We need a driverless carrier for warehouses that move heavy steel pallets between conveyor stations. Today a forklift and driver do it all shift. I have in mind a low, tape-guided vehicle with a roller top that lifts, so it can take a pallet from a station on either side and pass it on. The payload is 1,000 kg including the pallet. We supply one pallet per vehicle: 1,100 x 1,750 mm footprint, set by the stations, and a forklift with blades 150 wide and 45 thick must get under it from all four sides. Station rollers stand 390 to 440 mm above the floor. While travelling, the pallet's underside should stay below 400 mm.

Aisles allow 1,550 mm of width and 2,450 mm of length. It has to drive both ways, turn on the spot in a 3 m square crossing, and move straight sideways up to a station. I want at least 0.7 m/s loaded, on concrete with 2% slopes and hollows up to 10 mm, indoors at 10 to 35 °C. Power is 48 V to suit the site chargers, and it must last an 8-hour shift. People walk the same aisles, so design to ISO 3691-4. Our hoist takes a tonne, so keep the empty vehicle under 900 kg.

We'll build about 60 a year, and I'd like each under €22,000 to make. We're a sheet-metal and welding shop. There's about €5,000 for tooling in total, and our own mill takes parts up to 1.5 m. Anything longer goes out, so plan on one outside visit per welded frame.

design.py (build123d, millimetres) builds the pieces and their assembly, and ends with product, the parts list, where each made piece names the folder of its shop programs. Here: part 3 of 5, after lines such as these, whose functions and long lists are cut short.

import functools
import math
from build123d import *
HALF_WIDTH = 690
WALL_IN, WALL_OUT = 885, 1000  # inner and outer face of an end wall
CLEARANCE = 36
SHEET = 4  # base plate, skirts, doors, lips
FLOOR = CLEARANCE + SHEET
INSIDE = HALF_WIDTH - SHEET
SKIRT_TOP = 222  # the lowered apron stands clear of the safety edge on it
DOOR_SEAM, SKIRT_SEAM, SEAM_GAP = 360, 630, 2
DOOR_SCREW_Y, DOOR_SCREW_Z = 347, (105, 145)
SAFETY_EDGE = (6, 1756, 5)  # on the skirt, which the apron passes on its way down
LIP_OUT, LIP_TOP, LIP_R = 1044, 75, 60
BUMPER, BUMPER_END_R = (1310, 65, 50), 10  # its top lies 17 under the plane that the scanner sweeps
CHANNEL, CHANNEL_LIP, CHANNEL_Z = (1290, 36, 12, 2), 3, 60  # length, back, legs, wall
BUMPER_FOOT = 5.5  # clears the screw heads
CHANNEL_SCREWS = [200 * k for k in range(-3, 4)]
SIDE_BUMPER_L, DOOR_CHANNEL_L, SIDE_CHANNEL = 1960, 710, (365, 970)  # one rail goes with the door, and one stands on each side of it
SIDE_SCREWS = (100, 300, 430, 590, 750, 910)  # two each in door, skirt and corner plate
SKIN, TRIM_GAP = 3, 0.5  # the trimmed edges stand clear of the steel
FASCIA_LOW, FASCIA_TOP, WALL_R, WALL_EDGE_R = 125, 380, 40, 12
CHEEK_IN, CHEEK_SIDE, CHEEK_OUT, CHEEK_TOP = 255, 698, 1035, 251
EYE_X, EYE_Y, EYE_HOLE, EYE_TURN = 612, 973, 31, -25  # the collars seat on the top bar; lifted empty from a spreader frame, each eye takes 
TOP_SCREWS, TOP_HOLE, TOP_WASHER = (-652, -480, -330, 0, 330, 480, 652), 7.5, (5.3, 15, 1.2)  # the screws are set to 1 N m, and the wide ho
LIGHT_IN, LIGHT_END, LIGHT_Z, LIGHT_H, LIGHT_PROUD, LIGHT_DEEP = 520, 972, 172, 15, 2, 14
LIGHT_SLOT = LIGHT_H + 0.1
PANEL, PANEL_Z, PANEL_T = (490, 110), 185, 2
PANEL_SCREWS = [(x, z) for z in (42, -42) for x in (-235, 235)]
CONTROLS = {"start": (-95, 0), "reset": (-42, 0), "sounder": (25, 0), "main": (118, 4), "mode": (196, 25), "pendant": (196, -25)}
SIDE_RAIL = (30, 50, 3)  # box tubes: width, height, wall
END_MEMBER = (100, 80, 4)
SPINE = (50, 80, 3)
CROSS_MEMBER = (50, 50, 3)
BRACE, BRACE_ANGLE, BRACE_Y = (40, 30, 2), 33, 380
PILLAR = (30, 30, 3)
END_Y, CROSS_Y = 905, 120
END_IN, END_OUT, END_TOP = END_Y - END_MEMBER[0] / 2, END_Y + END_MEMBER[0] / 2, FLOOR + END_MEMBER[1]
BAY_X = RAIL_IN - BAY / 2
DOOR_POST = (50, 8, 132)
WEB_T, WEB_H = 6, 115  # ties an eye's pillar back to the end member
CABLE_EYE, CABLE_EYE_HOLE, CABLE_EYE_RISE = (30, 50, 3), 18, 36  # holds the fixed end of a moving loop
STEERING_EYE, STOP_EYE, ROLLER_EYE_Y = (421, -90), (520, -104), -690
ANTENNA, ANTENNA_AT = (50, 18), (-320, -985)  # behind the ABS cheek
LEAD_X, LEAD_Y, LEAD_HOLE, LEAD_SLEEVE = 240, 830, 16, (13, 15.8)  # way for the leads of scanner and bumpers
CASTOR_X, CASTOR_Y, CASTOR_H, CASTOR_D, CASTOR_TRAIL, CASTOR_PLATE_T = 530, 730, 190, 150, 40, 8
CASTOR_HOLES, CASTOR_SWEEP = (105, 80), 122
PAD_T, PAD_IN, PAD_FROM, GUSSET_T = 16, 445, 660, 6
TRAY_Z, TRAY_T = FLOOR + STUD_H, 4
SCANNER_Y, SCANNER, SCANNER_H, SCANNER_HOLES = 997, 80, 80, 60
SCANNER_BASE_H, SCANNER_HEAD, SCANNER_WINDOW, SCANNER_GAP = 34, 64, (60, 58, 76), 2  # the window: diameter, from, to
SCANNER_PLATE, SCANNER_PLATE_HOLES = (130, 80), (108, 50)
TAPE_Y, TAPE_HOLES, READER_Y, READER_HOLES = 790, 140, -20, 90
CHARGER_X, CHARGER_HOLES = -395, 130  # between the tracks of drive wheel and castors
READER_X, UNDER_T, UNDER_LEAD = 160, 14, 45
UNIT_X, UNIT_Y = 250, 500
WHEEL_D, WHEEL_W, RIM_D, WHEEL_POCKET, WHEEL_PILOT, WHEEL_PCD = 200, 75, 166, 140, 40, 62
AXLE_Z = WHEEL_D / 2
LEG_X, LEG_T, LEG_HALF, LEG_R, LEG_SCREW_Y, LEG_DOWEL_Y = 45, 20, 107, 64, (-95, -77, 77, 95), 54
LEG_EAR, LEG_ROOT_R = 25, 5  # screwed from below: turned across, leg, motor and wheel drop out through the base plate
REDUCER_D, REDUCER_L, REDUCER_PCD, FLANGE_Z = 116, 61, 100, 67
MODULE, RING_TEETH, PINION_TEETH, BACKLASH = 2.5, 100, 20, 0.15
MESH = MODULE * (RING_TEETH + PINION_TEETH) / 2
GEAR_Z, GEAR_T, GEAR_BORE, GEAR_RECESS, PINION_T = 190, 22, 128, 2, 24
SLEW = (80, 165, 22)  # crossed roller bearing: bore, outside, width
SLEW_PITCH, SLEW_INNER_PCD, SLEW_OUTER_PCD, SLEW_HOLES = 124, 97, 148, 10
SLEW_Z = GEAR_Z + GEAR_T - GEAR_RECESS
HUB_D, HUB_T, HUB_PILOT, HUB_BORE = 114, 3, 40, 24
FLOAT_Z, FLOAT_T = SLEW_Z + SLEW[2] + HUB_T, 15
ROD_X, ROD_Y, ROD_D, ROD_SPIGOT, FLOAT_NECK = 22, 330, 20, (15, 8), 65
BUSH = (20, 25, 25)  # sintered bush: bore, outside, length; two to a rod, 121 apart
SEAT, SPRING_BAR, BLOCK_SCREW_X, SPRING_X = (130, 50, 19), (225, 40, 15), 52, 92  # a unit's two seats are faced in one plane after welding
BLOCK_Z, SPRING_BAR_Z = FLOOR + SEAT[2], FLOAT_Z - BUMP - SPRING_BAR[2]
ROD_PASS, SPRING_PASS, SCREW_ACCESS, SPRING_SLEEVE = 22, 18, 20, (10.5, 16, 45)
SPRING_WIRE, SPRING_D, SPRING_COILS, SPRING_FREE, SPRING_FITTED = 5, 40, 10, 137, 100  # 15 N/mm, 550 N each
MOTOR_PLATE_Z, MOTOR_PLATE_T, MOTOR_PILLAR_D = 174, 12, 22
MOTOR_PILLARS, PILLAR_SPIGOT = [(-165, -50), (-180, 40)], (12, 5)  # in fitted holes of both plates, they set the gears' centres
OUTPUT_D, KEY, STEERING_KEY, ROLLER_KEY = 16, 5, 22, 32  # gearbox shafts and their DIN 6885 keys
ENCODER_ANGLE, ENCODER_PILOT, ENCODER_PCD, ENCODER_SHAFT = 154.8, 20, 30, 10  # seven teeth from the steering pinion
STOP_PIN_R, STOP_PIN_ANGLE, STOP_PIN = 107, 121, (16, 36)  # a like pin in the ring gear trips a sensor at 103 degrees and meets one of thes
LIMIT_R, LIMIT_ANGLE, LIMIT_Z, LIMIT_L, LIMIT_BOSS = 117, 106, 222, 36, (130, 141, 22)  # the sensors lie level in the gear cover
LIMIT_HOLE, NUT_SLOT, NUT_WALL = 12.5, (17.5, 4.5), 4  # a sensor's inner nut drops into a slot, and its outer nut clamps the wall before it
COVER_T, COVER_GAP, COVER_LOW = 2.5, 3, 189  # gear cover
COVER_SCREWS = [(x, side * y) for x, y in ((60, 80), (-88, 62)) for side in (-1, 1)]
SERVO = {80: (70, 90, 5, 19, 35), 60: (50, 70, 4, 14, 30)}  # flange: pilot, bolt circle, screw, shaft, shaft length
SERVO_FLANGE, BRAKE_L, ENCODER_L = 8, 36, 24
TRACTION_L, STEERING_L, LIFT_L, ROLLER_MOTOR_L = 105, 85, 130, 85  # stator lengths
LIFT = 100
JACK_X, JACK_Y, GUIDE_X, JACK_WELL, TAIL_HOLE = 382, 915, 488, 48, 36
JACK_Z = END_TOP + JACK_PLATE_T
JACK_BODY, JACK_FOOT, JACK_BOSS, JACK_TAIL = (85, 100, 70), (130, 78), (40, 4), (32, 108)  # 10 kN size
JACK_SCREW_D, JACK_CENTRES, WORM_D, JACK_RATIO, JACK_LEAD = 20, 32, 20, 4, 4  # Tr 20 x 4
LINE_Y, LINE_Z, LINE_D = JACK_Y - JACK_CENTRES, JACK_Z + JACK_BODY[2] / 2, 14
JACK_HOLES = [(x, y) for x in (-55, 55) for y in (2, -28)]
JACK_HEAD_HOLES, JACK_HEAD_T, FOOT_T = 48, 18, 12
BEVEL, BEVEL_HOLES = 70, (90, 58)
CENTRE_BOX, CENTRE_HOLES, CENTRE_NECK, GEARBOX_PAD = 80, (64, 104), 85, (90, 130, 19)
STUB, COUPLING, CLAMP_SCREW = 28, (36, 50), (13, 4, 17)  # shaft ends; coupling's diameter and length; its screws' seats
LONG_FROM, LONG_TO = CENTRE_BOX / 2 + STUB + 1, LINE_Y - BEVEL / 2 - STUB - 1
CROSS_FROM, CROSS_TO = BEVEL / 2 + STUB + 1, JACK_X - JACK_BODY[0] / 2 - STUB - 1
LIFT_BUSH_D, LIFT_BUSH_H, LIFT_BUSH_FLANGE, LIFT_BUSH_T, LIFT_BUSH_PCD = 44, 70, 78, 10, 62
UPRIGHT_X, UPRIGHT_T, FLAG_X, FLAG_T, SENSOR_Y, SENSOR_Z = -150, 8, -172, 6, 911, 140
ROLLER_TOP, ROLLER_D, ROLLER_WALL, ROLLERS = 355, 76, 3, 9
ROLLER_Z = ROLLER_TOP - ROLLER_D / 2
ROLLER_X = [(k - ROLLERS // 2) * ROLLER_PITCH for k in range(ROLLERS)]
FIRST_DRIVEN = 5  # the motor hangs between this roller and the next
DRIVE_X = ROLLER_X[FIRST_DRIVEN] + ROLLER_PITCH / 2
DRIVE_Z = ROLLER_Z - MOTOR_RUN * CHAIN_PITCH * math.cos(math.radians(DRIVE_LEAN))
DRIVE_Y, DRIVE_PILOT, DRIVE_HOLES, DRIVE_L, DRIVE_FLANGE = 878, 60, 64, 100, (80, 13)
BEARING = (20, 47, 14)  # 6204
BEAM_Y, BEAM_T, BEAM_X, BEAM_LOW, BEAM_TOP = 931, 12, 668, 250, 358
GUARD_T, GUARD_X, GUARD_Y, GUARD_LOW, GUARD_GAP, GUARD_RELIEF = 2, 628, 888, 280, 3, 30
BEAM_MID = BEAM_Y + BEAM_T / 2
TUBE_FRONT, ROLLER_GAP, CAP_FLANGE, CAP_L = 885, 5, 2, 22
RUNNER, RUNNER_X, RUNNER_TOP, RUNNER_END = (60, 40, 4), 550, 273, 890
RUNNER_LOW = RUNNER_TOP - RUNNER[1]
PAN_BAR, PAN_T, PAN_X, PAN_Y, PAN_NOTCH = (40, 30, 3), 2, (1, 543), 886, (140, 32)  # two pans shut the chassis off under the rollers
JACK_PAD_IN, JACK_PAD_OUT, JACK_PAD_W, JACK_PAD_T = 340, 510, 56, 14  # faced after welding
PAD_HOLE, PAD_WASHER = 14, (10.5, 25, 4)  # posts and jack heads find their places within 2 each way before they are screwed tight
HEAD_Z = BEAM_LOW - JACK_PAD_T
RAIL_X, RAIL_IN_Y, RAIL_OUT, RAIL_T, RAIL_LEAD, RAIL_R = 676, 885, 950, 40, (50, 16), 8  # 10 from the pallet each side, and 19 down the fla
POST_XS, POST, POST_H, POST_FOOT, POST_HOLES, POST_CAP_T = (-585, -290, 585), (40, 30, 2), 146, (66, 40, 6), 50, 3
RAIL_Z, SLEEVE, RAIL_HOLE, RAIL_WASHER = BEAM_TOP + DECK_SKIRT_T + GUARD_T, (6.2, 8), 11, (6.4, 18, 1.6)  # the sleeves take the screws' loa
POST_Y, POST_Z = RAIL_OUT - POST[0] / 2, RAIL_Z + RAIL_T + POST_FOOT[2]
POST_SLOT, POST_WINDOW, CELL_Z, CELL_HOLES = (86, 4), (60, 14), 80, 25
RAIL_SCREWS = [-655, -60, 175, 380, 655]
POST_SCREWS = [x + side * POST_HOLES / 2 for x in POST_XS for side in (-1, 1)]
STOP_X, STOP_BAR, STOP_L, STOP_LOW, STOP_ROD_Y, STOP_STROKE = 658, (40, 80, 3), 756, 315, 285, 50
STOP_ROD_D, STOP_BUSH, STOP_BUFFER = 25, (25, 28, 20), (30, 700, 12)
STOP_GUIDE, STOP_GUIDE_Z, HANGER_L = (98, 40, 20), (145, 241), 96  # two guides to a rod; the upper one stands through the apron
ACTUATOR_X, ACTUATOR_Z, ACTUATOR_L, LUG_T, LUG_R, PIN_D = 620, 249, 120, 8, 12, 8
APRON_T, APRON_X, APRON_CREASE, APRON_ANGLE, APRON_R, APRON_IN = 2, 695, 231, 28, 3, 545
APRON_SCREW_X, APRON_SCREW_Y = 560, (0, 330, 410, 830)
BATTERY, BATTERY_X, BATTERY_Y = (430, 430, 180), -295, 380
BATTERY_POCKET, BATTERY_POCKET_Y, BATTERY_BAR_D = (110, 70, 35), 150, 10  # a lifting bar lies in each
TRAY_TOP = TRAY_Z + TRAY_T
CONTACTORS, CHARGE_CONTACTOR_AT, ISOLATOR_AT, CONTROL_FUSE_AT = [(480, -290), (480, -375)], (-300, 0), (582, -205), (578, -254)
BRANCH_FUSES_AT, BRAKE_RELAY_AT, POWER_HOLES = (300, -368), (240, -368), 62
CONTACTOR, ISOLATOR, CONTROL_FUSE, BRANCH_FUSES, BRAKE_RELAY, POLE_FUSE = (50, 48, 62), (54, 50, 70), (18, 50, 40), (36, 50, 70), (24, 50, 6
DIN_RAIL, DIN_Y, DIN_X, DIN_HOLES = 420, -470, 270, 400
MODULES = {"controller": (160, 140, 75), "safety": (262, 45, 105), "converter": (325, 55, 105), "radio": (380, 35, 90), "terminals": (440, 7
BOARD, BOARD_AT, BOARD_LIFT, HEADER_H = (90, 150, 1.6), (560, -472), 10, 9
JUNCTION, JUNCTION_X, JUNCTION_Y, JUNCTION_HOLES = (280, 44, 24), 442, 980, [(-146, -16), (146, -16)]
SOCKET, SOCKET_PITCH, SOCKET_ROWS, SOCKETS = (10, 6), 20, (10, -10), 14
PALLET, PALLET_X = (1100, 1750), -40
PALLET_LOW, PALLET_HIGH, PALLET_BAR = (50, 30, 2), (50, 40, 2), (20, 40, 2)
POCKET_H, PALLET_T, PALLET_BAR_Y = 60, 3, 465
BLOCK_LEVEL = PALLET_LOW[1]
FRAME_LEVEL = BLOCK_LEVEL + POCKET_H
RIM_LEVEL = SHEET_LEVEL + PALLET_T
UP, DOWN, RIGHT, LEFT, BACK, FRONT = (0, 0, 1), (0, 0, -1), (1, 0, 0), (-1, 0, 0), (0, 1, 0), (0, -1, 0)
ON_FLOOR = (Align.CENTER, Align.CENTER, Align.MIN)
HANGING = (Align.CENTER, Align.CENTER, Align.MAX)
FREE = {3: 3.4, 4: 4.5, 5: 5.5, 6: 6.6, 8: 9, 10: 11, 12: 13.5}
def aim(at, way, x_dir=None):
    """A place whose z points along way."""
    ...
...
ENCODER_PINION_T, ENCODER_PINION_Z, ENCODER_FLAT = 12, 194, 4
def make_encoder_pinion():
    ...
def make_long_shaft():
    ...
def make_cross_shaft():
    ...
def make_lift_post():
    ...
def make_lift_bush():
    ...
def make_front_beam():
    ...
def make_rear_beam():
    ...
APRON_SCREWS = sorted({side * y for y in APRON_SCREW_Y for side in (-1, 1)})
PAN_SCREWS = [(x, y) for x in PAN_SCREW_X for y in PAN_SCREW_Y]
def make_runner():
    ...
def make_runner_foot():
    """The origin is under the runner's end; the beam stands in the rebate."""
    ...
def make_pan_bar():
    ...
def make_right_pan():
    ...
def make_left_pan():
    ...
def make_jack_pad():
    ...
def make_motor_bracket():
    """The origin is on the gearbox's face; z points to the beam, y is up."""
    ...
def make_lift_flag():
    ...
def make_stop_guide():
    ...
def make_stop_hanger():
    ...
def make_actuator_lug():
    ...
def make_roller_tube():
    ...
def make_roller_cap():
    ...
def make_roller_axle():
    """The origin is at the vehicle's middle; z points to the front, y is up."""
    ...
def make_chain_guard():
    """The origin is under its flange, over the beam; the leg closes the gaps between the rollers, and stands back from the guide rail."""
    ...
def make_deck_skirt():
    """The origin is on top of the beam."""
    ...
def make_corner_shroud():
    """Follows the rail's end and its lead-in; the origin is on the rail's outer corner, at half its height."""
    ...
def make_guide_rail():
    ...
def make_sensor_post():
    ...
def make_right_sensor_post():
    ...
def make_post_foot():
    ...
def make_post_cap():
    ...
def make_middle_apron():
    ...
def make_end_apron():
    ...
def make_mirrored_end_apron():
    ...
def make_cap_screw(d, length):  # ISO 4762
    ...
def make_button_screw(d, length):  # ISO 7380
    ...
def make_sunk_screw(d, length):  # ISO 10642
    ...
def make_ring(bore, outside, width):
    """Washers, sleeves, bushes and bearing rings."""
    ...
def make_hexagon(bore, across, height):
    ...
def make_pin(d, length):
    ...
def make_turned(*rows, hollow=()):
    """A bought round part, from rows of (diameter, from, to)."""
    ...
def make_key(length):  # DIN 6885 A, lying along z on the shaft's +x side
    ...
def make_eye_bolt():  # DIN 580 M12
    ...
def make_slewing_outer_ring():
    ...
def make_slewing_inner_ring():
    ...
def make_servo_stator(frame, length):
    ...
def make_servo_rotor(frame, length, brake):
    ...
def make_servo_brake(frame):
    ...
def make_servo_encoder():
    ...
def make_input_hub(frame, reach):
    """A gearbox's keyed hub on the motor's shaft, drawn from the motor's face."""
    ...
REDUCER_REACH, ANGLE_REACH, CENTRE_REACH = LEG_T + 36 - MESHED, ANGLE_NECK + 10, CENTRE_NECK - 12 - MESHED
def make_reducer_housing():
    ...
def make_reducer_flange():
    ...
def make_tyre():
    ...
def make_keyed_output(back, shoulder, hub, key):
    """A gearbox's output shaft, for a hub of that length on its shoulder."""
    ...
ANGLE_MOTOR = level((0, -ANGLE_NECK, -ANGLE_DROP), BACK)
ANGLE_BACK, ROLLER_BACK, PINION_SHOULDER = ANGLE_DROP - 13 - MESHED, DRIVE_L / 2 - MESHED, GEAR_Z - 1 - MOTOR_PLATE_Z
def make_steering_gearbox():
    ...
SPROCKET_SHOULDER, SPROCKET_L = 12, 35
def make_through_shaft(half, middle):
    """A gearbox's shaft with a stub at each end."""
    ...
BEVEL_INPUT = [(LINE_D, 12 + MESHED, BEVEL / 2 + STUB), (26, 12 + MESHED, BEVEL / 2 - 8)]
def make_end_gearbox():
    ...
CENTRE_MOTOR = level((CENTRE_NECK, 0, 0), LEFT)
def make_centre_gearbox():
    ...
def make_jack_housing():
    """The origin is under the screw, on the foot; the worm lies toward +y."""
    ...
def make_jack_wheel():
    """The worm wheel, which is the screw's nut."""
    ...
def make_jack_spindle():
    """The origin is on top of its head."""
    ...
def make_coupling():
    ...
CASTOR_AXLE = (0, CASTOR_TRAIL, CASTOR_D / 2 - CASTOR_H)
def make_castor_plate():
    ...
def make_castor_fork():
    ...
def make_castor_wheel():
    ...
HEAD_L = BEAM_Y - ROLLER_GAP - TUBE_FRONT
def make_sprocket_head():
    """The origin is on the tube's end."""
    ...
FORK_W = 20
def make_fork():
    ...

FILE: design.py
def make_actuator_body():
    with BuildPart() as body:
        add(make_fork())
        with BuildSketch(Plane.XY.offset(-20)):
            with Locations((0, 15)):
                SlotCenterToCenter(30, 28, rotation=90)
        extrude(amount=-18)
        revolve(steps((26, 22 - ACTUATOR_L, -20)), Axis.Z)
        with Locations((0, 30, -38)):
            Cylinder(14, 50, align=HANGING)  # motor
        revolve(steps((14.1, -ACTUATOR_L, -24), (18.2, -28 - STOP_STROKE, -24)), Axis.Z, mode=Mode.SUBTRACT)
    return body.part


def make_actuator_rod():
    with BuildPart() as rod:
        add(make_fork(), rotation=(0, 180, 0))
        revolve(steps((14, 20, ACTUATOR_L - 24), (18, ACTUATOR_L - 28, ACTUATOR_L - 24)), Axis.Z)
    return rod.part


def make_clevis_pin():
    return make_turned((14, 0, 3), (PIN_D, -FORK_W - 0.3, 0), (6, -FORK_W - 1.05, 0), (PIN_D, -FORK_W - 4, -FORK_W - 1.05))


def make_e_clip():  # DIN 6799, size 6
    with BuildPart() as clip:
        with BuildSketch():
            Circle(6.15)
            Circle(3, mode=Mode.SUBTRACT)
            Rectangle(10, 5.26, align=(Align.MIN, Align.CENTER), mode=Mode.SUBTRACT)
        extrude(amount=0.7)
    return clip.part


def make_tube_plug():
    w, h, wall = STOP_BAR
    with BuildPart() as plug:
        with BuildSketch():
            RectangleRounded(w, h, 2 * wall)
        extrude(amount=3)
        with BuildSketch():
            RectangleRounded(w - 2 * wall, h - 2 * wall, wall)
            Rectangle(w - 4 * wall, h - 4 * wall, mode=Mode.SUBTRACT)
        extrude(amount=-14)
    return plug.part


# ---------------------------------------------------------------- controls and sensors
STOP_COLLAR, STOP_HEAD, STOP_RISE, STOP_STEM = (29.5, 11), (40, 19), 39, 0.82 * 22
STOP_NUT, STOP_BARREL, STOP_DEEP, STOP_BLOCK = (29, 6), 13, 47, (10, 38)


def make_stop_button():
    with BuildPart() as body:
        revolve(steps((STOP_COLLAR[0], 0, STOP_COLLAR[1]), (22, -STOP_BARREL, 0)), Axis.Z)
        fillet(rims(body, STOP_COLLAR), 1.2)
        with Locations((0, 0, STOP_COLLAR[1])):
            Hole(STOP_STEM / 2 + 0.15, 6)  # the head's stem slides here
    return body.part


def make_stop_button_head():
    d, height = STOP_HEAD
    with BuildPart() as head:
        revolve(steps((d, STOP_RISE - height, STOP_RISE), (STOP_STEM, STOP_COLLAR[1] - 0.8, STOP_RISE)), Axis.Z)
        fillet(rims(head, (d, STOP_RISE)), height / 2)
        fillet(rims(head, (d, STOP_RISE - height)), 1.5)
        with BuildSketch(Plane.XY.offset(STOP_RISE)):  # arrows that show the way to turn
            for angle in (0, 120, 240):
                SlotArc(CenterArc((0, 0), 0.19 * d, angle, 60), 0.035 * d)
                with Locations(Location(polar(0.19 * d, angle), angle + 30)):
                    RegularPolygon(0.07 * d, 3)
        extrude(amount=-0.7, mode=Mode.SUBTRACT)
    return head.part


def make_stop_button_nut():
    d, height = STOP_NUT
    with BuildPart() as nut:
        with Locations((0, 0, -PANEL_T - height / 2)):
            Cylinder(d / 2, height)
            Hole(22 / 2)
            with PolarLocations(d / 2, 12):
                Hole(0.05 * d)
    return nut.part


def make_stop_contacts():
    width, length = STOP_BLOCK
    with BuildPart() as contacts:
        with BuildSketch(Plane.XY.offset(-STOP_BARREL)):
            RectangleRounded(STOP_COLLAR[0], STOP_COLLAR[0], 2)
        extrude(amount=-6)
        with Locations((0, 0, -STOP_DEEP)):
            with GridLocations(width, 0, 2, 1):
                Box(width - 0.3, length, STOP_DEEP - STOP_BARREL - 6, align=ON_FLOOR)
            with Locations(*((x, y, 8) for x, y in grid(width, length))):
                Box(4.5, 12, 4.5, mode=Mode.SUBTRACT)  # the wire goes in at the block's end
            with Locations(*grid(width, length - 10)):
                Cylinder(3.25, 6, mode=Mode.SUBTRACT)
                with Locations((0, 0, 1)):
                    Cylinder(2.75, 2.4, align=ON_FLOOR)  # terminal screw, sunk
                    Box(5.5, 1, 1.6, mode=Mode.SUBTRACT)
    return contacts.part


CONTROL_DEEP = 34


def make_control(d, height, grip=0):
    """A 22 mm panel fitting, with a round front and perhaps a grip across it."""
    with BuildPart() as control:
        revolve(steps((d, 0, height), (22, -14, 0), (21, -CONTROL_DEEP, 0)), Axis.Z)
        fillet(rims(control, (d, height)), min(height / 2, 5))
        if grip:
            with BuildSketch(Plane.XY.offset(height - 5)):
                SlotOverall(d - 4, 9, rotation=90)
            extrude(amount=grip + 5)
    return control.part


def make_bumper(length=BUMPER[0]):
    _, depth, height = BUMPER
    with BuildPart() as bumper:
        with BuildSketch(Plane.YZ) as section:
            with Locations((CLEARANCE - CHANNEL_Z, 0)):
                Rectangle(height, depth, align=Align.MIN)
            fillet(section.vertices().group_by(Axis.Y)[-1], 20)
            fillet(section.vertices().group_by(Axis.Y)[0], 3)
        extrude(amount=length / 2, both=True)
        with BuildSketch(Plane.XZ):
            RectangleRounded(length, 2 * depth + 2, BUMPER_END_R)
        extrude(amount=height, both=True, mode=Mode.INTERSECT)
        _, back, legs, wall = CHANNEL
        barb, neck = back / 2 - wall - 0.5, back / 2 - wall - CHANNEL_LIP
        with BuildSketch(Plane.YZ):  # round the foot, which has a lead-in and hooks behind the rail's lips
            Polygon(*mirrored([(back / 2 + 0.2, 0), (back / 2 + 0.2, legs), (neck, legs), (neck, legs - wall), (barb, legs - wall), (neck - 1, BUMPER_FOOT)]), align=None)
        extrude(amount=(length - BUMPER[0] + CHANNEL[0]) / 2 + 1, both=True, mode=Mode.SUBTRACT)
    return bumper.part


def make_scanner():
    with BuildPart() as scanner:
        with BuildSketch():
            RectangleRounded(SCANNER, SCANNER, 4)
        extrude(amount=SCANNER_BASE_H)
        revolve(steps((SCANNER_HEAD, 0, SCANNER_WINDOW[1]), SCANNER_WINDOW, (SCANNER_HEAD, SCANNER_WINDOW[2], SCANNER_H)), Axis.Z)
        fillet(rims(scanner, (SCANNER_HEAD, SCANNER_H)), 3)
        with Locations(*grid(SCANNER_HOLES, SCANNER_HOLES)):
            Hole(4 / 2, 10)
    return scanner.part


def make_slab(length, width, holes):
    """A flat sensor or contact block that hangs under the base plate."""
    with BuildPart() as slab:
        with BuildSketch():
            RectangleRounded(length, width, 5)
        extrude(amount=-UNDER_T)
        with Locations(*(aim((side * holes / 2, 0, -UNDER_T), DOWN) for side in (-1, 1))):
            CounterBoreHole(FREE[4] / 2, 4, 6)
    return slab.part


def make_photocell():
    """The origin is on the face that lies against the post, whose z points out through the slot."""
    with BuildPart() as cell:
        Box(34, 20, 12, align=HANGING)
        with GridLocations(CELL_HOLES, 0, 2, 1):
            Hole(3 / 2, 8)
    return cell.part


def make_encoder_body():
    with BuildPart() as body:
        revolve(steps((38, -42, 0), (ENCODER_PILOT - 0.04, 0, 8)), Axis.Z)
        revolve(steps((ENCODER_SHAFT + 0.1, -24.1, 8), (16.4, -24.1, -15.9)), Axis.Z, mode=Mode.SUBTRACT)
        with Locations(*circle(ENCODER_PCD, 3, 180)):
            Hole(3 / 2, 8)
    return body.part


def make_encoder_shaft():
    top = ENCODER_PINION_Z + ENCODER_PINION_T - MOTOR_PLATE_Z
    with BuildPart() as shaft:
        revolve(steps((ENCODER_SHAFT, -24, top), (16, -24, -16)), Axis.Z)
        with Locations((ENCODER_FLAT, 0, top)):
            Box(2, ENCODER_SHAFT, ENCODER_PINION_T + 2, align=(Align.MIN, Align.CENTER, Align.MAX), mode=Mode.SUBTRACT)
    return shaft.part


# ---------------------------------------------------------------- power and control units
def make_block(size):
    with BuildPart() as block:
        Box(*size, align=ON_FLOOR)
        fillet(block.edges().filter_by(Axis.Z), 1)
    return block.part


POLE_X, POLE_Z, POLE_L = {"plus": 175, "minus": 115, "data": 55, "charge": -5, "return": -100}, 140, 12
FUSED_POLES = [aim((POLE_X[name], -BATTERY[1] / 2 - POLE_L, POLE_Z), FRONT) for name in ("plus", "charge")]


def make_battery():
    with BuildPart() as battery:
        Box(*BATTERY, align=ON_FLOOR)
        fillet(battery.edges().filter_by(Axis.Y), 5)
        with Locations(*(aim((x, -BATTERY[1] / 2, POLE_Z), FRONT) for x in POLE_X.values())):
            Cylinder(11, POLE_L, align=ON_FLOOR)
        with Locations(*FUSED_POLES):
            Hole(8 / 2, POLE_L)
        with Locations(*((0, side * BATTERY_POCKET_Y, BATTERY[2]) for side in (-1, 1))):
            Box(*BATTERY_POCKET, align=HANGING, mode=Mode.SUBTRACT)
            with Locations(aim((0, 0, -BATTERY_BAR_D), RIGHT)):
                Cylinder(BATTERY_BAR_D / 2, BATTERY_POCKET[0])
    return battery.part


def make_pole_fuse():
    """Screws into a pole of the battery; the lead's lug lies under its cap."""
    return make_turned((8, 2 - POLE_L, 0), (POLE_FUSE[0], 0, POLE_FUSE[1]))


FOOT_SHEET, STRIP_H = 4, 8


def make_footed(size, holes, fins=0):
    """A unit that stands on a foot with two holes along y; a plug strip lies on its top."""
    with BuildPart() as unit:
        Box(*size, align=ON_FLOOR)
        with BuildSketch():
            RectangleRounded(size[0], holes + 12, 3)
            with GridLocations(0, holes, 1, 2):
                Circle(FREE[4] / 2, mode=Mode.SUBTRACT)
        extrude(amount=FOOT_SHEET)
        with Locations((0, 0, size[2])):
            Box(14, size[1] - 12, STRIP_H, align=ON_FLOOR)
        for k in range(fins):
            with Locations((size[0] / 2, 0, 14 + 10 * k)):
                Box(16, size[1], 6, mode=Mode.SUBTRACT)
    return unit.part


def make_isolator():
    with BuildPart() as isolator:
        add(make_footed(ISOLATOR, POWER_HOLES))
        with BuildSketch(Plane.YZ.offset(ISOLATOR[0] / 2)):  # its handle looks at the right door
            with Locations((0, ISOLATOR[2] / 2 + 5)):
                Circle(12)
                SlotOverall(44, 10, rotation=90)
        extrude(amount=18)
    return isolator.part


def make_grommet(bore):
    half = CABLE_EYE[2] / 2
    return make_turned((CABLE_EYE_HOLE, -half, half), (CABLE_EYE_HOLE + 6, half, half + 4), (CABLE_EYE_HOLE + 6, -half - 4, -half), hollow=[(bore, -half - 4, half + 4)])


def make_junction_box():
    length, width, height = JUNCTION
    with BuildPart() as box:
        with BuildSketch():
            RectangleRounded(length + 24, width, 4)
            with Locations(*JUNCTION_HOLES):
                Circle(FREE[4] / 2, mode=Mode.SUBTRACT)
        extrude(amount=FOOT_SHEET)
        Box(*JUNCTION, align=ON_FLOOR)
        with Locations(*((0, y, height) for y in SOCKET_ROWS)):
            with GridLocations(SOCKET_PITCH, 0, SOCKETS, 1):
                Cylinder(SOCKET[0] / 2, SOCKET[1], align=ON_FLOOR)  # keyed sockets
    return box.part


DIN_H, PLUG_ROW = 7.5, 42


def make_din_rail():  # EN 60715 TH 35 x 7.5
    with BuildPart() as rail:
        with BuildSketch(Plane.YZ):
            Polygon(*mirrored([(13.5, 0), (13.5, DIN_H - 1), (17.5, DIN_H - 1), (17.5, DIN_H), (12.5, DIN_H), (12.5, 1)]), align=None)
        extrude(amount=DIN_RAIL / 2, both=True)
        with GridLocations(DIN_HOLES, 0, 2, 1):
            Hole(FREE[4] / 2)
    return rail.part


def make_module(name):
    """A unit that clips on the rail, with a row of plugs along each top edge."""
    _, width, height = MODULES[name]
    with BuildPart() as module:
        with Locations((0, 0, 3)):
            Box(width, 100, height - 3, align=ON_FLOOR)
        Box(width, 44, 30, align=ON_FLOOR, mode=Mode.SUBTRACT)
        with BuildSketch(Plane.YZ):
            with Locations((0, DIN_H)):
                Rectangle(33, 25, align=(Align.CENTER, Align.MIN))
            for side in (-1, 1):  # two spring hooks with a lead-in
                Polygon(*((side * y, z) for y, z in ((17.5, 31), (17.5, DIN_H - 1), (16.9, DIN_H - 1), (18, 3), (19, 3), (19, 31))[::side]), align=None)
        extrude(amount=width / 2, both=True)
        with Locations((0, -PLUG_ROW, height), (0, PLUG_ROW, height)):
            Box(width - 8, 12, STRIP_H, align=ON_FLOOR)
    return module.part


def make_standoff():
    with BuildPart() as standoff:
        with BuildSketch():
            RegularPolygon(5.5 / 2, 6, major_radius=False)
        extrude(amount=BOARD_LIFT)
        Cylinder(3 / 2, 6, align=HANGING)
        with Locations((0, 0, BOARD_LIFT)):
            Hole(3 / 2, 7)
    return standoff.part


# ================================================================ places
def at(frames, *places):
    """Every place in every frame, frame by frame."""
    return [frame * place for frame in frames for place in places]


def heads(points, z, way=UP):
    """Places for screws whose heads lie at height z and look along way."""
    return [aim((x, y, z), way) for x, y in points]


ENDS = [Location(), Rot(0, 0, 180)]  # front and rear, or right and left
ALONG_Y = Rot(0, 0, 90)
UNITS = at(ENDS, Pos(-UNIT_X, -UNIT_Y) * Rot(0, 0, 180))
TRACTION = at(UNITS, level((LEG_X + LEG_T, 0, AXLE_Z), LEFT))
REDUCERS = at(TRACTION, Pos(0, 0, LEG_T))
BLOCKS = at(UNITS, Pos(0, -ROD_Y), Pos(0, ROD_Y))
STEERING_BOXES = at(UNITS, Pos(-MESH, 0, MOTOR_PLATE_Z))
STEERING = at(STEERING_BOXES, ANGLE_MOTOR)
PINIONS = at(STEERING_BOXES, Rot(0, 0, 180 / PINION_TEETH))
ENCODERS = at(UNITS, Pos(*ENCODER_AT, MOTOR_PLATE_Z))
ENCODER_SHAFTS = at(ENCODERS, Rot(0, 0, ENCODER_ANGLE + 180 + 360 / PINION_TEETH))
CASTORS = [Pos(x, y, CASTOR_H) for x, y in grid(2 * CASTOR_X, 2 * CASTOR_Y)]
JACKS = at(ENDS, Pos(-JACK_X, -JACK_Y), Pos(JACK_X, -JACK_Y))
GUIDES = at(ENDS, Pos(-GUIDE_X, -JACK_Y), Pos(GUIDE_X, -JACK_Y))
PAD_BOLTS = at(JACKS, Pos(-JACK_HEAD_HOLES / 2, 0), Pos(JACK_HEAD_HOLES / 2, 0)) + GUIDES
END_BOXES = at(ENDS, Pos(0, -LINE_Y, LINE_Z))
LONG_COUPLINGS = at(ENDS, *(aim((0, -y, LINE_Z), FRONT, RIGHT) for y in (LONG_FROM - 0.5, LONG_TO + 0.5)))
CROSS_COUPLINGS = at(END_BOXES, *(level((side * x, 0, 0), RIGHT) for side in (-1, 1) for x in (CROSS_FROM - 0.5, CROSS_TO + 0.5)))
CENTRE = Pos(0, 0, LINE_Z)
LIFT_MOTOR = CENTRE * CENTRE_MOTOR

DRIVE = level((DRIVE_X, -DRIVE_Y, DRIVE_Z), FRONT)
DRIVE_SHAFT = DRIVE * Rot(0, 0, 180)
ROLLER_MOTOR = DRIVE_SHAFT * Pos(0, 0, -DRIVE_L)
GAP_UP = [(k % 2 == 1) == (k <= FIRST_DRIVEN) for k in range(ROLLERS)]  # neighbours stand half a tooth apart
ROLLER_FRONTS = [level((x, -TUBE_FRONT, ROLLER_Z), FRONT) * Rot(0, 0, 0 if up else 180) for x, up in zip(ROLLER_X, GAP_UP)]
ROLLER_REARS = [level((x, BEAM_Y - ROLLER_GAP, ROLLER_Z), BACK) for x in ROLLER_X]
ROLLER_BEARINGS = [place for front, rear in zip(ROLLER_FRONTS, ROLLER_REARS) for place in (front * Pos(0, 0, HEAD_L - BEARING[2]), rear * Pos(0, 0, -BEARING[2]))]
CHAINED = [k for k in range(ROLLERS - 1) if k != FIRST_DRIVEN]
BEAMS = at(ENDS, level((0, -BEAM_Y - BEAM_T, ROLLER_Z), FRONT))
POSTS = [aim((x, -POST_Y, POST_Z + POST_H / 2), LEFT, UP) for x in POST_XS]
CELLS = [post * Pos(CELL_Z - POST_H / 2, 0) * Rot(turn, 0, 0) * Pos(0, 0, POST[1] / 2 - POST[2]) for post, turn in zip(POSTS, (0, 0, 180))]
STOP_RODS = at(ENDS, Pos(STOP_X, -STOP_ROD_Y), Pos(STOP_X, STOP_ROD_Y))
CLEVIS_PINS = at(ENDS, *(level((ACTUATOR_X, FORK_W / 2, z), BACK) for z in (ACTUATOR_Z, ACTUATOR_Z - ACTUATOR_L)))
APRONS = at(ENDS, Pos(RUNNER_X, 0, RUNNER_TOP))
PANS = at(ENDS, Pos(0, 0, RUNNER_TOP))
WALL_TOPS = at(ENDS, WALL_TOP)
STOP_BUTTONS = at(ENDS, *CUPS)
PANELS = at(ENDS, level((0, -WALL_OUT, PANEL_Z), FRONT))
FITTINGS = {name: PANELS[0] * Pos(x, y, PANEL_T) for name, (x, y) in CONTROLS.items()}
LIGHTS = corners(LIGHT_IN, -CHEEK_OUT, LIGHT_Z - (LIGHT_SLOT - LIGHT_H) / 2, "z")
BUMPERS = at(ENDS, level((0, -LIP_OUT, CHANNEL_Z), FRONT))
SIDE_BUMPERS = at(ENDS, level((HALF_WIDTH, 0, CHANNEL_Z), RIGHT))
SCANNERS = at(ENDS, Pos(0, -SCANNER_Y, CLEARANCE))
BATTERY_AT, CONTROL_FUSE_PLACE = Pos(BATTERY_X, BATTERY_Y, TRAY_TOP), Pos(*CONTROL_FUSE_AT, TRAY_TOP) * ALONG_Y
JUNCTION_AT = Pos(JUNCTION_X, -JUNCTION_Y, FASCIA_LOW)
LIMIT_SENSORS = at(at(UNITS, *LIMITS), Pos(0, 0, LIMIT_R)) + [aim((FLAG_X + FLAG_T / 2 + 2, -SENSOR_Y, SENSOR_Z + up), RIGHT) for up in (0, LIFT)]
SENSOR_NUTS = at(at(UNITS, *LIMITS), Pos(0, 0, LIMIT_BOSS[1])) + [aim((UPRIGHT_X + UPRIGHT_T / 2, -SENSOR_Y, SENSOR_Z + up), RIGHT) for up in (0, LIFT)]
SLOT_NUTS = at(at(UNITS, *LIMITS), Pos(0, 0, LIMIT_BOSS[1] - NUT_WALL) * Rot(180, 0, 30))
EYE_Z, ROLLER_EYE = FLOOR + SIDE_RAIL[1] + CABLE_EYE_RISE, (PAD_IN - CABLE_EYE_RISE, ROLLER_EYE_Y)
CABLE_EYES = at(UNITS, level((*STEERING_EYE, EYE_Z), BACK)) + at(ENDS, level((*STOP_EYE, EYE_Z), BACK)) + [Pos(*ROLLER_EYE, CASTOR_H + PAD_T / 2) * ALONG_Y]
LOAD = Pos(PALLET_X, 0, ROLLER_TOP)
PALLET_SIDES = at([LOAD * end for end in ENDS], Pos(PALLET[0] / 2, 0) * Rot(0, 0, -90))
PALLET_ENDS = at([LOAD * end for end in ENDS], Pos(0, PALLET[1] / 2))
PALLET_TUBES = [Pos(0, -PALLET_HIGH[0] / 2, z + PALLET_HIGH[1] / 2) for z in (FRAME_LEVEL, RIM_LEVEL)]
PALLET_SKID = Pos(0, -PALLET_LOW[0] / 2, PALLET_LOW[1] / 2)
PALLET_BLOCK = Pos(0, 0, BLOCK_LEVEL + POCKET_H / 2)


def servo_screws(motors, frame):
    return at(motors, *heads(circle(SERVO[frame][1], 4, 45), -SERVO_FLANGE, DOWN))


if __name__ == "__main__":
    def copies(piece, places):
        return [place * piece for place in places]

    clamp_screws = [aim((*CLAMP_SCREW[:2], side * CLAMP_SCREW[2]), BACK) for side in (-1, 1)]
    rail_washers = at(ENDS, *(Pos(x, -BEAM_MID, RAIL_Z + RAIL_T) for x in RAIL_SCREWS)) + [Pos(-x, BEAM_MID, RAIL_Z + RAIL_T) for x in POST_SCREWS]
    sprocket_end, pinion_end = SPROCKET_SHOULDER + SPROCKET_L, PINION_SHOULDER + PINION_T
    assembly = Compound(children=[
        Pos(0, 0, CLEARANCE) * make_base_plate(),  # Base plate-1
        Pos(0, 0, FLOOR + SPINE[1] / 2) * ALONG_Y * make_spine(),  # Spine-1
        *copies(make_side_rail(), at(ENDS, Pos(INSIDE - SIDE_RAIL[0] / 2, 0, FLOOR + SIDE_RAIL[1] / 2) * ALONG_Y)),  # Side rail
        *copies(make_end_member(), at(ENDS, Pos(0, -END_Y, FLOOR + END_MEMBER[1] / 2))),  # End member
        *copies(make_cross_member(), corners(BAY_X, CROSS_Y, FLOOR + CROSS_MEMBER[1] / 2, "x")),  # Cross member
        *copies(make_brace(), at(ENDS, Pos(BAY_X, -BRACE_Y, FLOOR + BRACE[1] / 2) * Rot(0, 0, -BRACE_ANGLE))),  # Brace
        *copies(make_corner_plate(), corners(INSIDE + SHEET / 2, SKIRT_SEAM, 0, "x")),  # Corner plate
        *copies(make_skirt(), corners(INSIDE + SHEET / 2, DOOR_SEAM, CLEARANCE, "x")),  # Skirt
        *copies(make_door_post(), corners(INSIDE - DOOR_POST[1] / 2, DOOR_SEAM, 0, "x")),  # Door post
        *copies(make_gusset(), corners(INSIDE, GUSSET_Y + GUSSET_T / 2, END_TOP, "y")),  # Gusset
        *copies(make_castor_pad(), corners(CASTOR_X, CASTOR_Y, CASTOR_H + PAD_T / 2, "z")),  # Castor pad
        *copies(make_ear(), corners(INSIDE, WALL_IN - SHEET / 2, END_TOP, "y")),  # Ear
        *copies(make_jack_plate(), at(JACKS[1::2], Pos(0, 0, END_TOP))),  # Jack plate
        *copies(make_mirrored_jack_plate(), at(JACKS[::2], Pos(0, 0, END_TOP))),  # Mirrored jack plate
        *copies(make_end_gearbox_pad(), at(ENDS, Pos(0, -LINE_Y, END_TOP))),  # End gearbox pad
        Pos(0, 0, FLOOR + SPINE[1]) * make_gearbox_pad(),  # Gearbox pad-1
        *copies(make_block_seat(), at(BLOCKS, Pos(0, 0, BLOCK_Z))),  # Block seat
        *copies(make_nose_band(), at(ENDS, Pos(0, -END_OUT, CLEARANCE))),  # Nose band
        *copies(make_lip_plate(), at(ENDS, Pos(0, -END_OUT, LIP_TOP))),  # Lip plate
        *copies(make_slot_roof(), at(ENDS, Pos(0, -END_OUT, END_TOP))),  # Slot roof
        *copies(make_pillar(), at(ENDS, *(aim((x, -EYE_Y, FASCIA_LOW + PILLAR_L / 2), LEFT, UP) for x in (-EYE_X, EYE_X)))),  # Pillar
        *copies(make_pillar_web(), corners(EYE_X + PILLAR[0] / 2 + WEB_T / 2, WALL_IN, FASCIA_LOW, "x")),  # Pillar web
        *copies(make_cover_tab(), at(ENDS, *(Pos(x, SKIN - WALL_OUT, FASCIA_LOW) for x, _ in PANEL_SCREWS[2:]))),  # Cover tab
        *copies(make_door_lintel(), at(ENDS, Pos(INSIDE, 0, SKIRT_TOP))),  # Door lintel
        *copies(make_cable_eye(), CABLE_EYES),  # Cable eye
        *copies(make_top_bar(), at(WALL_TOPS, Pos(0, 0, -SKIN))),  # Top bar
        *copies(make_tray_stud(), [Pos(x, y, TRAY_Z) for x, y in BATTERY_STUDS + TRAY_STUDS]),  # Tray stud
        Pos(UPRIGHT_X, -SENSOR_Y, END_TOP) * make_sensor_upright(),  # Sensor upright-1

        *copies(make_grommet(12), CABLE_EYES[:2]),  # Traction grommet
        *copies(make_grommet(6), CABLE_EYES[2:4]),  # Actuator grommet
        CABLE_EYES[4] * make_grommet(10),  # Roller grommet-1
        *copies(make_block(SAFETY_EDGE), at(ENDS, Pos(INSIDE + SHEET / 2, 0, SKIRT_TOP))),  # Safety edge
        Pos(*ANTENNA_AT, FASCIA_LOW) * make_pin(*ANTENNA),  # Antenna-1
        *copies(make_side_door(), at(ENDS, Pos(INSIDE, 0))),  # Side door
        *copies(make_button_screw(5, 12), at(ENDS, *(aim((HALF_WIDTH, side * DOOR_SCREW_Y, z), RIGHT) for side in (-1, 1) for z in DOOR_SCREW_Z))),  # Door screw
        *copies(make_fascia(), ENDS),  # Fascia
        *copies(make_button_screw(5, 12), at(WALL_TOPS, *(Pos(x, 0, TOP_WASHER[2]) for x in TOP_SCREWS))),  # Fascia screw
        *copies(make_ring(*TOP_WASHER), at(WALL_TOPS, *(Pos(x, 0) for x in TOP_SCREWS))),  # Fascia washer
        *copies(make_eye_bolt(), at(WALL_TOPS, *(Pos(x, 0, -SKIN) * Rot(0, 0, EYE_TURN) for x in (-EYE_X, EYE_X)))),  # Lifting eye
        PANELS[0] * make_control_panel(),  # Control panel-1
        PANELS[1] * make_rear_panel(),  # Rear panel-1
        *copies(make_button_screw(4, 10), at(PANELS, *heads(PANEL_SCREWS[:2], PANEL_T))),  # Panel screw
        *copies(make_button_screw(4, 10), at(PANELS, *heads(PANEL_SCREWS[2:], PANEL_T))),  # Tab screw
        *copies(make_hexagon(4, 7, 3.2), at(PANELS, *heads(PANEL_SCREWS[:2], -SKIN, DOWN))),  # Panel nut
        FITTINGS["start"] * make_control(29, 10),  # Start button-1
        FITTINGS["reset"] * make_control(29, 10),  # Reset button-1
        FITTINGS["sounder"] * make_control(54, 12),  # Sounder-1
        FITTINGS["main"] * make_control(38, 22, 10),  # Main switch-1
        FITTINGS["mode"] * make_control(46, 16, 10),  # Mode switch-1
        FITTINGS["pendant"] * make_control(46, 24),  # Pendant socket-1
        *copies(make_ring(22, 29, 6), at(FITTINGS.values(), Pos(0, 0, -PANEL_T - 6))),  # Fitting nut
        *copies(make_stop_button(), STOP_BUTTONS),  # Stop button
        *copies(make_stop_button_head(), STOP_BUTTONS),  # Stop button head
        *copies(make_stop_button_nut(), at(STOP_BUTTONS, Pos(0, 0, PANEL_T - SKIN))),  # Stop button nut
        *copies(make_stop_contacts(), STOP_BUTTONS),  # Stop contacts
        *copies(make_light_lens(), LIGHTS),  # Light lens
        *copies(make_block((100, 12, 8)), at(LIGHTS, level((52, LIGHT_DEEP, 0), BACK))),  # Light bar
        *copies(make_ring(*LEAD_SLEEVE, END_MEMBER[0] + 4), at(ENDS, level((LEAD_X, 2 - END_IN, CHANNEL_Z), FRONT))),  # Long cable sleeve
        *copies(make_ring(*LEAD_SLEEVE, SHEET + CHANNEL[3] + 4), at(ENDS, level((LEAD_X, SHEET + 2 - LIP_OUT, CHANNEL_Z), FRONT))),  # Short cable sleeve
        *copies(make_bumper_channel(), BUMPERS),  # Bumper channel
        *copies(make_button_screw(4, 6), at(BUMPERS, *(Pos(x, 0, CHANNEL[3]) for x in CHANNEL_SCREWS))),  # Channel screw
        *copies(make_bumper(), BUMPERS),  # Bumper
        *copies(make_ring(*LEAD_SLEEVE, SIDE_RAIL[0] + SHEET + CHANNEL[3] + 4), at(ENDS, aim((INSIDE - SIDE_RAIL[0] - 2, -LEAD_Y, CHANNEL_Z), RIGHT))),  # Side cable sleeve
        *copies(make_door_channel(), SIDE_BUMPERS),  # Door channel
        *copies(make_side_channel(), at(SIDE_BUMPERS, *(Rot(0, 0, turn) * Pos(sum(SIDE_CHANNEL) / 2, 0) for turn in (0, 180)))),  # Side channel
        *copies(make_button_screw(4, 6), at(SIDE_BUMPERS, *(Pos(side * y, 0, CHANNEL[3]) for side in (-1, 1) for y in SIDE_SCREWS))),  # Side channel screw
        *copies(make_bumper(SIDE_BUMPER_L), SIDE_BUMPERS),  # Side bumper
        *copies(make_scanner(), SCANNERS),  # Scanner
        *copies(make_scanner_bracket(), SCANNERS),  # Scanner bracket
        *copies(make_button_screw(4, 12), at(SCANNERS, *heads(grid(SCANNER_HOLES, SCANNER_HOLES), -SHEET, DOWN))),  # Scanner screw
        *copies(make_button_screw(4, 8), at(SCANNERS, *heads(grid(*SCANNER_PLATE_HOLES), -SHEET, DOWN))),  # Bracket screw
        *copies(make_slab(165, 35, TAPE_HOLES), at(ENDS, Pos(0, -TAPE_Y, CLEARANCE))),  # Tape sensor
        Pos(READER_X, READER_Y, CLEARANCE) * make_slab(110, 80, READER_HOLES),  # Tag reader-1
        Pos(CHARGER_X, 0, CLEARANCE) * ALONG_Y * make_slab(150, 80, CHARGER_HOLES),  # Charging contacts-1
        *copies(make_cap_screw(4, 12), at(ENDS, *heads(TAPE_SCREWS, CLEARANCE - 8, DOWN)) + heads(UNDER_SCREWS, CLEARANCE - 8, DOWN)),  # Sensor screw

        *copies(make_castor_plate(), CASTORS),  # Castor plate
        *copies(make_castor_fork(), CASTORS),  # Castor fork
        *copies(make_castor_wheel(), at(CASTORS, aim(CASTOR_AXLE, RIGHT))),  # Castor wheel
        *copies(make_cap_screw(12, 20), at(CASTORS, *heads(grid(*CASTOR_HOLES), -CASTOR_PLATE_T, DOWN))),  # Castor screw

        *copies(make_guide_block(), at(BLOCKS, Pos(0, 0, BLOCK_Z))),  # Guide block
        *copies(make_ring(*BUSH), at(BLOCKS, *(Pos(side * ROD_X, 0, z) for z in (BLOCK_Z, SPRING_BAR_Z - BUSH[2]) for side in (-1, 1)))),  # Suspension bush
        *copies(make_spring_bar(), at(BLOCKS, Pos(0, 0, SPRING_BAR_Z))),  # Spring bar
        *copies(make_cap_screw(12, 180), at(UNITS, *heads(BLOCK_SCREWS, SPRING_BAR_Z + SPRING_BAR[2]))),  # Block screw
        *copies(make_floating_plate(), at(UNITS, Pos(0, 0, FLOAT_Z))),  # Floating plate
        *copies(make_gear_cover(), at(UNITS, Pos(0, 0, FLOAT_Z))),  # Gear cover
        *copies(make_button_screw(4, 8), at(UNITS, *heads(COVER_SCREWS, FLOAT_Z - COVER_T, DOWN))),  # Gear cover screw
        *copies(make_guide_rod(), at(UNITS, *heads(RODS, FLOAT_Z + ROD_SPIGOT[1]))),  # Guide rod
        *copies(make_sunk_screw(10, 30), at(UNITS, *heads(RODS, FLOAT_Z + FLOAT_T))),  # Rod screw
        *copies(make_ring(*SPRING_SLEEVE), at(UNITS, *heads(SPRINGS, FLOAT_Z - SPRING_SLEEVE[2]))),  # Spring sleeve
        *copies(make_spring_plunger(), at(UNITS, *heads(SPRINGS, FLOAT_Z - SPRING_SLEEVE[2]))),  # Spring plunger
        *copies(make_suspension_spring(), at(UNITS, *heads(SPRINGS, SPRING_BAR_Z - SPRING_FITTED))),  # Suspension spring
        *copies(make_sunk_screw(10, 90), at(UNITS, *heads(SPRINGS, FLOAT_Z + FLOAT_T))),  # Long bolt
        *copies(make_bearing_hub(), at(UNITS, Pos(0, 0, FLOAT_Z - HUB_T))),  # Bearing hub
        *copies(make_slewing_inner_ring(), at(UNITS, Pos(0, 0, SLEW_Z))),  # Slewing inner ring
        *copies(make_slewing_outer_ring(), at(UNITS, Pos(0, 0, SLEW_Z))),  # Slewing outer ring
        *copies(make_sunk_screw(5, 35), at(UNITS, *heads(circle(SLEW_INNER_PCD, SLEW_HOLES), FLOAT_Z + FLOAT_T))),  # Inner ring screw
        *copies(make_cap_screw(5, 30), at(UNITS, *heads(circle(SLEW_OUTER_PCD, SLEW_HOLES), SLEW_Z + SLEW[2] - 5.4))),  # Outer ring screw
        *copies(make_ring_gear(), at(UNITS, Pos(0, 0, GEAR_Z))),  # Ring gear
        *copies(make_wheel_leg(), TRACTION),  # Wheel leg
        *copies(make_cap_screw(10, 45), at(UNITS, *heads([(LEG_MID, y) for y in LEG_SCREW_Y], GEAR_Z - LEG_EAR, DOWN))),  # Leg screw
        *copies(make_pin(8, 30), at(UNITS, *(Pos(LEG_MID, side * LEG_DOWEL_Y, GEAR_Z - 11) for side in (-1, 1)))),  # Leg dowel
        *copies(make_reducer_housing(), REDUCERS),  # Wheel reducer
        *copies(make_reducer_flange(), REDUCERS),  # Wheel reducer flange
        *copies(make_input_hub(80, REDUCER_REACH), TRACTION),  # Wheel reducer sun
        *copies(make_cap_screw(8, 35), at(TRACTION, *heads(circle(REDUCER_PCD, 4), 0, DOWN))),  # Reducer screw
        *copies(make_drive_wheel(), REDUCERS),  # Drive wheel
        *copies(make_tyre(), REDUCERS),  # Tyre
        *copies(make_cap_screw(8, 30), at(REDUCERS, *heads(circle(WHEEL_PCD, 6), WHEEL_FACE))),  # Wheel screw
        *copies(make_servo_stator(80, TRACTION_L), TRACTION),  # Traction stator
        *copies(make_servo_rotor(80, TRACTION_L, True), TRACTION),  # Traction rotor
        *copies(make_servo_brake(80), at(TRACTION, Pos(0, 0, -TRACTION_L))),  # Traction brake
        *copies(make_servo_encoder(), at(TRACTION, Pos(0, 0, -TRACTION_L - BRAKE_L))),  # Traction encoder
        *copies(make_cap_screw(5, 20), servo_screws(TRACTION, 80)),  # Traction motor screw
        *copies(make_motor_plate(), at(UNITS, Pos(0, 0, MOTOR_PLATE_Z + MOTOR_PLATE_T))),  # Motor plate
        *copies(make_motor_pillar(), at(UNITS, *(Pos(x, y, FLOAT_Z) for x, y in MOTOR_PILLARS))),  # Motor pillar
        *copies(make_sunk_screw(8, 25), at(UNITS, *heads(MOTOR_PILLARS, FLOAT_Z + FLOAT_T), *heads(MOTOR_PILLARS, MOTOR_PLATE_Z, DOWN))),  # Pillar screw
        *copies(make_steering_gearbox(), STEERING_BOXES),  # Steering gearbox
        *copies(make_keyed_output(ANGLE_BACK, PINION_SHOULDER, PINION_T, STEERING_KEY), PINIONS),  # Steering gearbox output
        *copies(make_input_hub(60, ANGLE_REACH), STEERING),  # Steering gearbox input
        *copies(make_sunk_screw(4, 20), at(UNITS, *heads(ANGLE_SCREWS, MOTOR_PLATE_Z + MOTOR_PLATE_T))),  # Steering gearbox screw
        *copies(make_servo_stator(60, STEERING_L), STEERING),  # Steering stator
        *copies(make_servo_rotor(60, STEERING_L, False), STEERING),  # Steering rotor
        *copies(make_servo_encoder(), at(STEERING, Pos(0, 0, -STEERING_L))),  # Steering motor encoder
        *copies(make_cap_screw(4, 16), servo_screws(STEERING, 60)),  # Steering motor screw
        *copies(make_steering_pinion(), at(PINIONS, Pos(0, 0, PINION_SHOULDER))),  # Steering pinion
        *copies(make_key(STEERING_KEY), at(PINIONS, Pos(0, 0, PINION_SHOULDER + PINION_T / 2))),  # Steering key
        DRIVE_SHAFT * Pos(0, 0, SPROCKET_SHOULDER + SPROCKET_L / 2) * make_key(ROLLER_KEY),  # Roller key-1
        *copies(make_ring(5.3, 24, 2), [*at(PINIONS, Pos(0, 0, pinion_end)), DRIVE * Pos(0, 0, sprocket_end)]),  # End washer
        *copies(make_cap_screw(5, 12), [*at(PINIONS, Pos(0, 0, pinion_end + 2)), DRIVE * Pos(0, 0, sprocket_end + 2)]),  # End screw
        *copies(make_encoder_body(), ENCODERS),  # Angle encoder
        *copies(make_encoder_shaft(), ENCODER_SHAFTS),  # Angle encoder shaft
        *copies(make_cap_screw(3, 18), at(UNITS, *heads(ENCODER_SCREWS, MOTOR_PLATE_Z + MOTOR_PLATE_T))),  # Encoder screw
        *copies(make_encoder_pinion(), at(ENCODER_SHAFTS, Rot(0, 0, -180 / PINION_TEETH) * Pos(0, 0, ENCODER_PINION_Z - MOTOR_PLATE_Z))),  # Encoder pinion
        *copies(make_turned((3, -12, 0)), at(ENCODER_SHAFTS, aim((ENCODER_FLAT + 12, 0, ENCODER_PINION_Z + ENCODER_PINION_T / 2 - MOTOR_PLATE_Z), RIGHT))),  # Set screw
        *copies(make_pin(*STOP_PIN), at(UNITS, *heads(STOP_PINS, FLOAT_Z + FLOAT_T - STOP_PIN[1]))),  # Steering stop pin
        *copies(make_pin(*STOP_PIN), at(UNITS, Pos(STOP_PIN_R, 0, GEAR_Z))),  # Flag pin
        *copies(make_turned((12, 0, LIMIT_L)), LIMIT_SENSORS),  # Limit sensor
        *copies(make_hexagon(12, 17, 4), SENSOR_NUTS + SLOT_NUTS),  # Sensor nut

        CENTRE * make_centre_gearbox(),  # Lift gearbox-1
        CENTRE * aim((0, 0, 0), BACK) * make_through_shaft(CENTRE_BOX / 2, 24),  # Lift gearbox output-1
        LIFT_MOTOR * make_input_hub(80, CENTRE_REACH),  # Lift gearbox input-1
        *copies(make_cap_screw(8, 25), heads(grid(*CENTRE_HOLES), LINE_Z - CENTRE_BOX / 2 + FOOT_T)),  # Lift gearbox screw
        LIFT_MOTOR * make_servo_stator(80, LIFT_L),  # Lift stator-1
        LIFT_MOTOR * make_servo_rotor(80, LIFT_L, True),  # Lift rotor-1
        LIFT_MOTOR * Pos(0, 0, -LIFT_L) * make_servo_brake(80),  # Lift brake-1
        LIFT_MOTOR * Pos(0, 0, -LIFT_L - BRAKE_L) * make_servo_encoder(),  # Lift encoder-1
        *copies(make_cap_screw(5, 20), servo_screws([LIFT_MOTOR], 80)),  # Lift motor screw
        *copies(make_long_shaft(), at(ENDS, aim((0, -LONG_FROM, LINE_Z), FRONT))),  # Long shaft
        *copies(make_coupling(), LONG_COUPLINGS),  # Long coupling
        END_BOXES[0] * make_end_gearbox(),  # Front gearbox-1
        END_BOXES[0] * aim((0, 0, 0), BACK) * make_turned(*BEVEL_INPUT),  # Front gearbox input-1
        END_BOXES[0] * aim((0, 0, 0), RIGHT) * make_through_shaft(BEVEL / 2, 24),  # Front gearbox output-1
        END_BOXES[1] * make_end_gearbox(),  # Rear gearbox-1
        END_BOXES[1] * aim((0, 0, 0), BACK) * make_turned(*BEVEL_INPUT),  # Rear gearbox input-1
        END_BOXES[1] * aim((0, 0, 0), RIGHT) * make_through_shaft(BEVEL / 2, 24),  # Rear gearbox output-1
        *copies(make_cap_screw(8, 25), at(END_BOXES, *heads(grid(*BEVEL_HOLES), FOOT_T - BEVEL / 2))),  # End gearbox screw
        *copies(make_cross_shaft(), at(END_BOXES, *(aim((side * CROSS_FROM, 0, 0), (side, 0, 0)) for side in (-1, 1)))),  # Cross shaft
        *copies(make_coupling(), CROSS_COUPLINGS),  # Cross coupling
        *copies(make_cap_screw(4, 12), at(LONG_COUPLINGS, *clamp_screws)),  # Long coupling screw
        *copies(make_cap_screw(4, 12), at(CROSS_COUPLINGS, *clamp_screws)),  # Cross coupling screw
        *copies(make_jack_housing(), at(JACKS, Pos(0, 0, JACK_Z))),  # Jack
        *copies(make_through_shaft(JACK_BODY[0] / 2, WORM_D), at(JACKS, aim((0, JACK_CENTRES, LINE_Z), RIGHT))),  # Jack worm
        *copies(make_jack_wheel(), at(JACKS, Pos(0, 0, JACK_Z))),  # Jack wheel
        *copies(make_jack_spindle(), at(JACKS, Pos(0, 0, HEAD_Z))),  # Jack spindle
        *copies(make_cap_screw(8, 25), at(JACKS, *heads(JACK_HOLES, JACK_Z + FOOT_T))),  # Jack screw
        *copies(make_lift_bush(), at(GUIDES, Pos(0, 0, JACK_Z))),  # Lift bush
        *copies(make_cap_screw(6, 20), at(GUIDES, *heads(BUSH_SCREWS, JACK_Z + LIFT_BUSH_T))),  # Bush screw
        *copies(make_lift_post(), at(GUIDES, Pos(0, 0, HEAD_Z))),  # Lift post
        *copies(make_ring(*PAD_WASHER), at(PAD_BOLTS, Pos(0, 0, BEAM_LOW))),  # Pad washer
        *copies(make_cap_screw(10, 35), at(PAD_BOLTS[:8], Pos(0, 0, BEAM_LOW + PAD_WASHER[2]))),  # Jack head screw
        *copies(make_cap_screw(10, 35), at(GUIDES, Pos(0, 0, BEAM_LOW + PAD_WASHER[2]))),  # Lift post screw

        BEAMS[0] * make_front_beam(),  # Front beam-1
        BEAMS[1] * make_rear_beam(),  # Rear beam-1
        *copies(make_runner(), at(ENDS, Pos(RUNNER_X, 0, RUNNER_LOW + RUNNER[1] / 2) * ALONG_Y)),  # Runner
        Pos(0, 0, RUNNER_TOP - PAN_BAR[1] / 2) * ALONG_Y * make_pan_bar(),  # Pan bar-1
        *copies(make_runner_foot(), at(ENDS, *(Pos(x, -RUNNER_END, RUNNER_LOW) for x in (-RUNNER_X, 0, RUNNER_X)))),  # Runner foot

        *copies(make_jack_pad(), corners(JACK_PAD_IN, JACK_Y, BEAM_LOW, "y")),  # Jack pad
        DRIVE * make_motor_bracket(),  # Motor bracket-1
        Pos(FLAG_X, -BEAM_MID, BEAM_LOW) * make_lift_flag(),  # Lift flag-1
        *copies(make_stop_hanger(), at(STOP_RODS, aim((RUNNER_X - STOP_X, 0, RUNNER_LOW - HANGER_L / 2), BACK, UP))),  # Stop hanger
        *copies(make_stop_guide(), at(STOP_RODS, *(Pos(0, 0, z) for z in STOP_GUIDE_Z))),  # Stop guide
        *copies(make_ring(*STOP_BUSH), at(STOP_RODS, *(Pos(0, 0, z) for z in STOP_GUIDE_Z))),  # Stop bush
        *copies(make_actuator_lug(), at(ENDS, Pos(ACTUATOR_X, 0, ACTUATOR_Z))),  # Actuator lug
        *copies(make_middle_apron(), APRONS),  # Middle apron
        *copies(make_end_apron(), APRONS),  # End apron
        *copies(make_mirrored_end_apron(), APRONS),  # Mirrored end apron
        *copies(make_button_screw(4, 6), at(APRONS, *(Pos(APRON_SCREW_X - RUNNER_X, y, APRON_T) for y in APRON_SCREWS))),  # Apron screw
        PANS[0] * make_right_pan(),  # Right pan-1
        PANS[1] * make_left_pan(),  # Left pan-1
        *copies(make_button_screw(4, 6), at(PANS, *heads(PAN_SCREWS, PAN_T))),  # Pan screw
        *copies(make_deck_skirt(), at(ENDS, Pos(0, -BEAM_MID, BEAM_TOP))),  # Deck skirt
        *copies(make_corner_shroud(), corners(RAIL_X, -RAIL_OUT, (RAIL_Z + BEAM_LOW) / 2, "z")),  # Corner shroud
        *copies(make_chain_guard(), at(ENDS, Pos(0, -BEAM_MID, RAIL_Z - GUARD_T))),  # Chain guard
        *copies(make_guide_rail(), at(ENDS, Pos(0, -BEAM_MID, RAIL_Z))),  # Guide rail
        *copies(make_ring(*SLEEVE, RAIL_T), at(ENDS, *(Pos(x, -BEAM_MID, RAIL_Z) for x in RAIL_SCREWS + POST_SCREWS))),  # Rail sleeve
        *copies(make_ring(*RAIL_WASHER), rail_washers),  # Rail washer
        *copies(make_button_screw(6, 55), at(rail_washers, Pos(0, 0, RAIL_WASHER[2]))),  # Rail screw
        *copies(make_sensor_post(), POSTS[:2]),  # Sensor post
        POSTS[2] * make_right_sensor_post(),  # Right sensor post-1
        *copies(make_post_foot(), [Pos(x, -POST_Y, POST_Z) for x in POST_XS]),  # Post foot
        *copies(make_post_cap(), [Pos(x, -POST_Y, POST_Z + POST_H) for x in POST_XS]),  # Post cap
        *copies(make_button_screw(6, 60), [Pos(x, -BEAM_MID, POST_Z) for x in POST_SCREWS]),  # Post screw
        *copies(make_photocell(), CELLS),  # Photocell
        *copies(make_button_screw(3, 8), at(CELLS, Pos(-CELL_HOLES / 2, 0, POST[2]), Pos(CELL_HOLES / 2, 0, POST[2]))),  # Photocell screw

        *copies(make_roller_tube(), at(ROLLER_FRONTS, Rot(180, 0, 0))),  # Roller tube
        *copies(make_sprocket_head(), ROLLER_FRONTS),  # Sprocket head
        *copies(make_roller_cap(), ROLLER_REARS),  # Roller cap
        *copies(make_roller_axle(), [level((x, 0, ROLLER_Z), FRONT) for x in ROLLER_X]),  # Roller axle
        *copies(make_ring(BEARING[0], 28.6, BEARING[2]), ROLLER_BEARINGS),  # Roller bearing inner ring
        *copies(make_ring(29.1, *BEARING[1:]), ROLLER_BEARINGS),  # Roller bearing outer ring
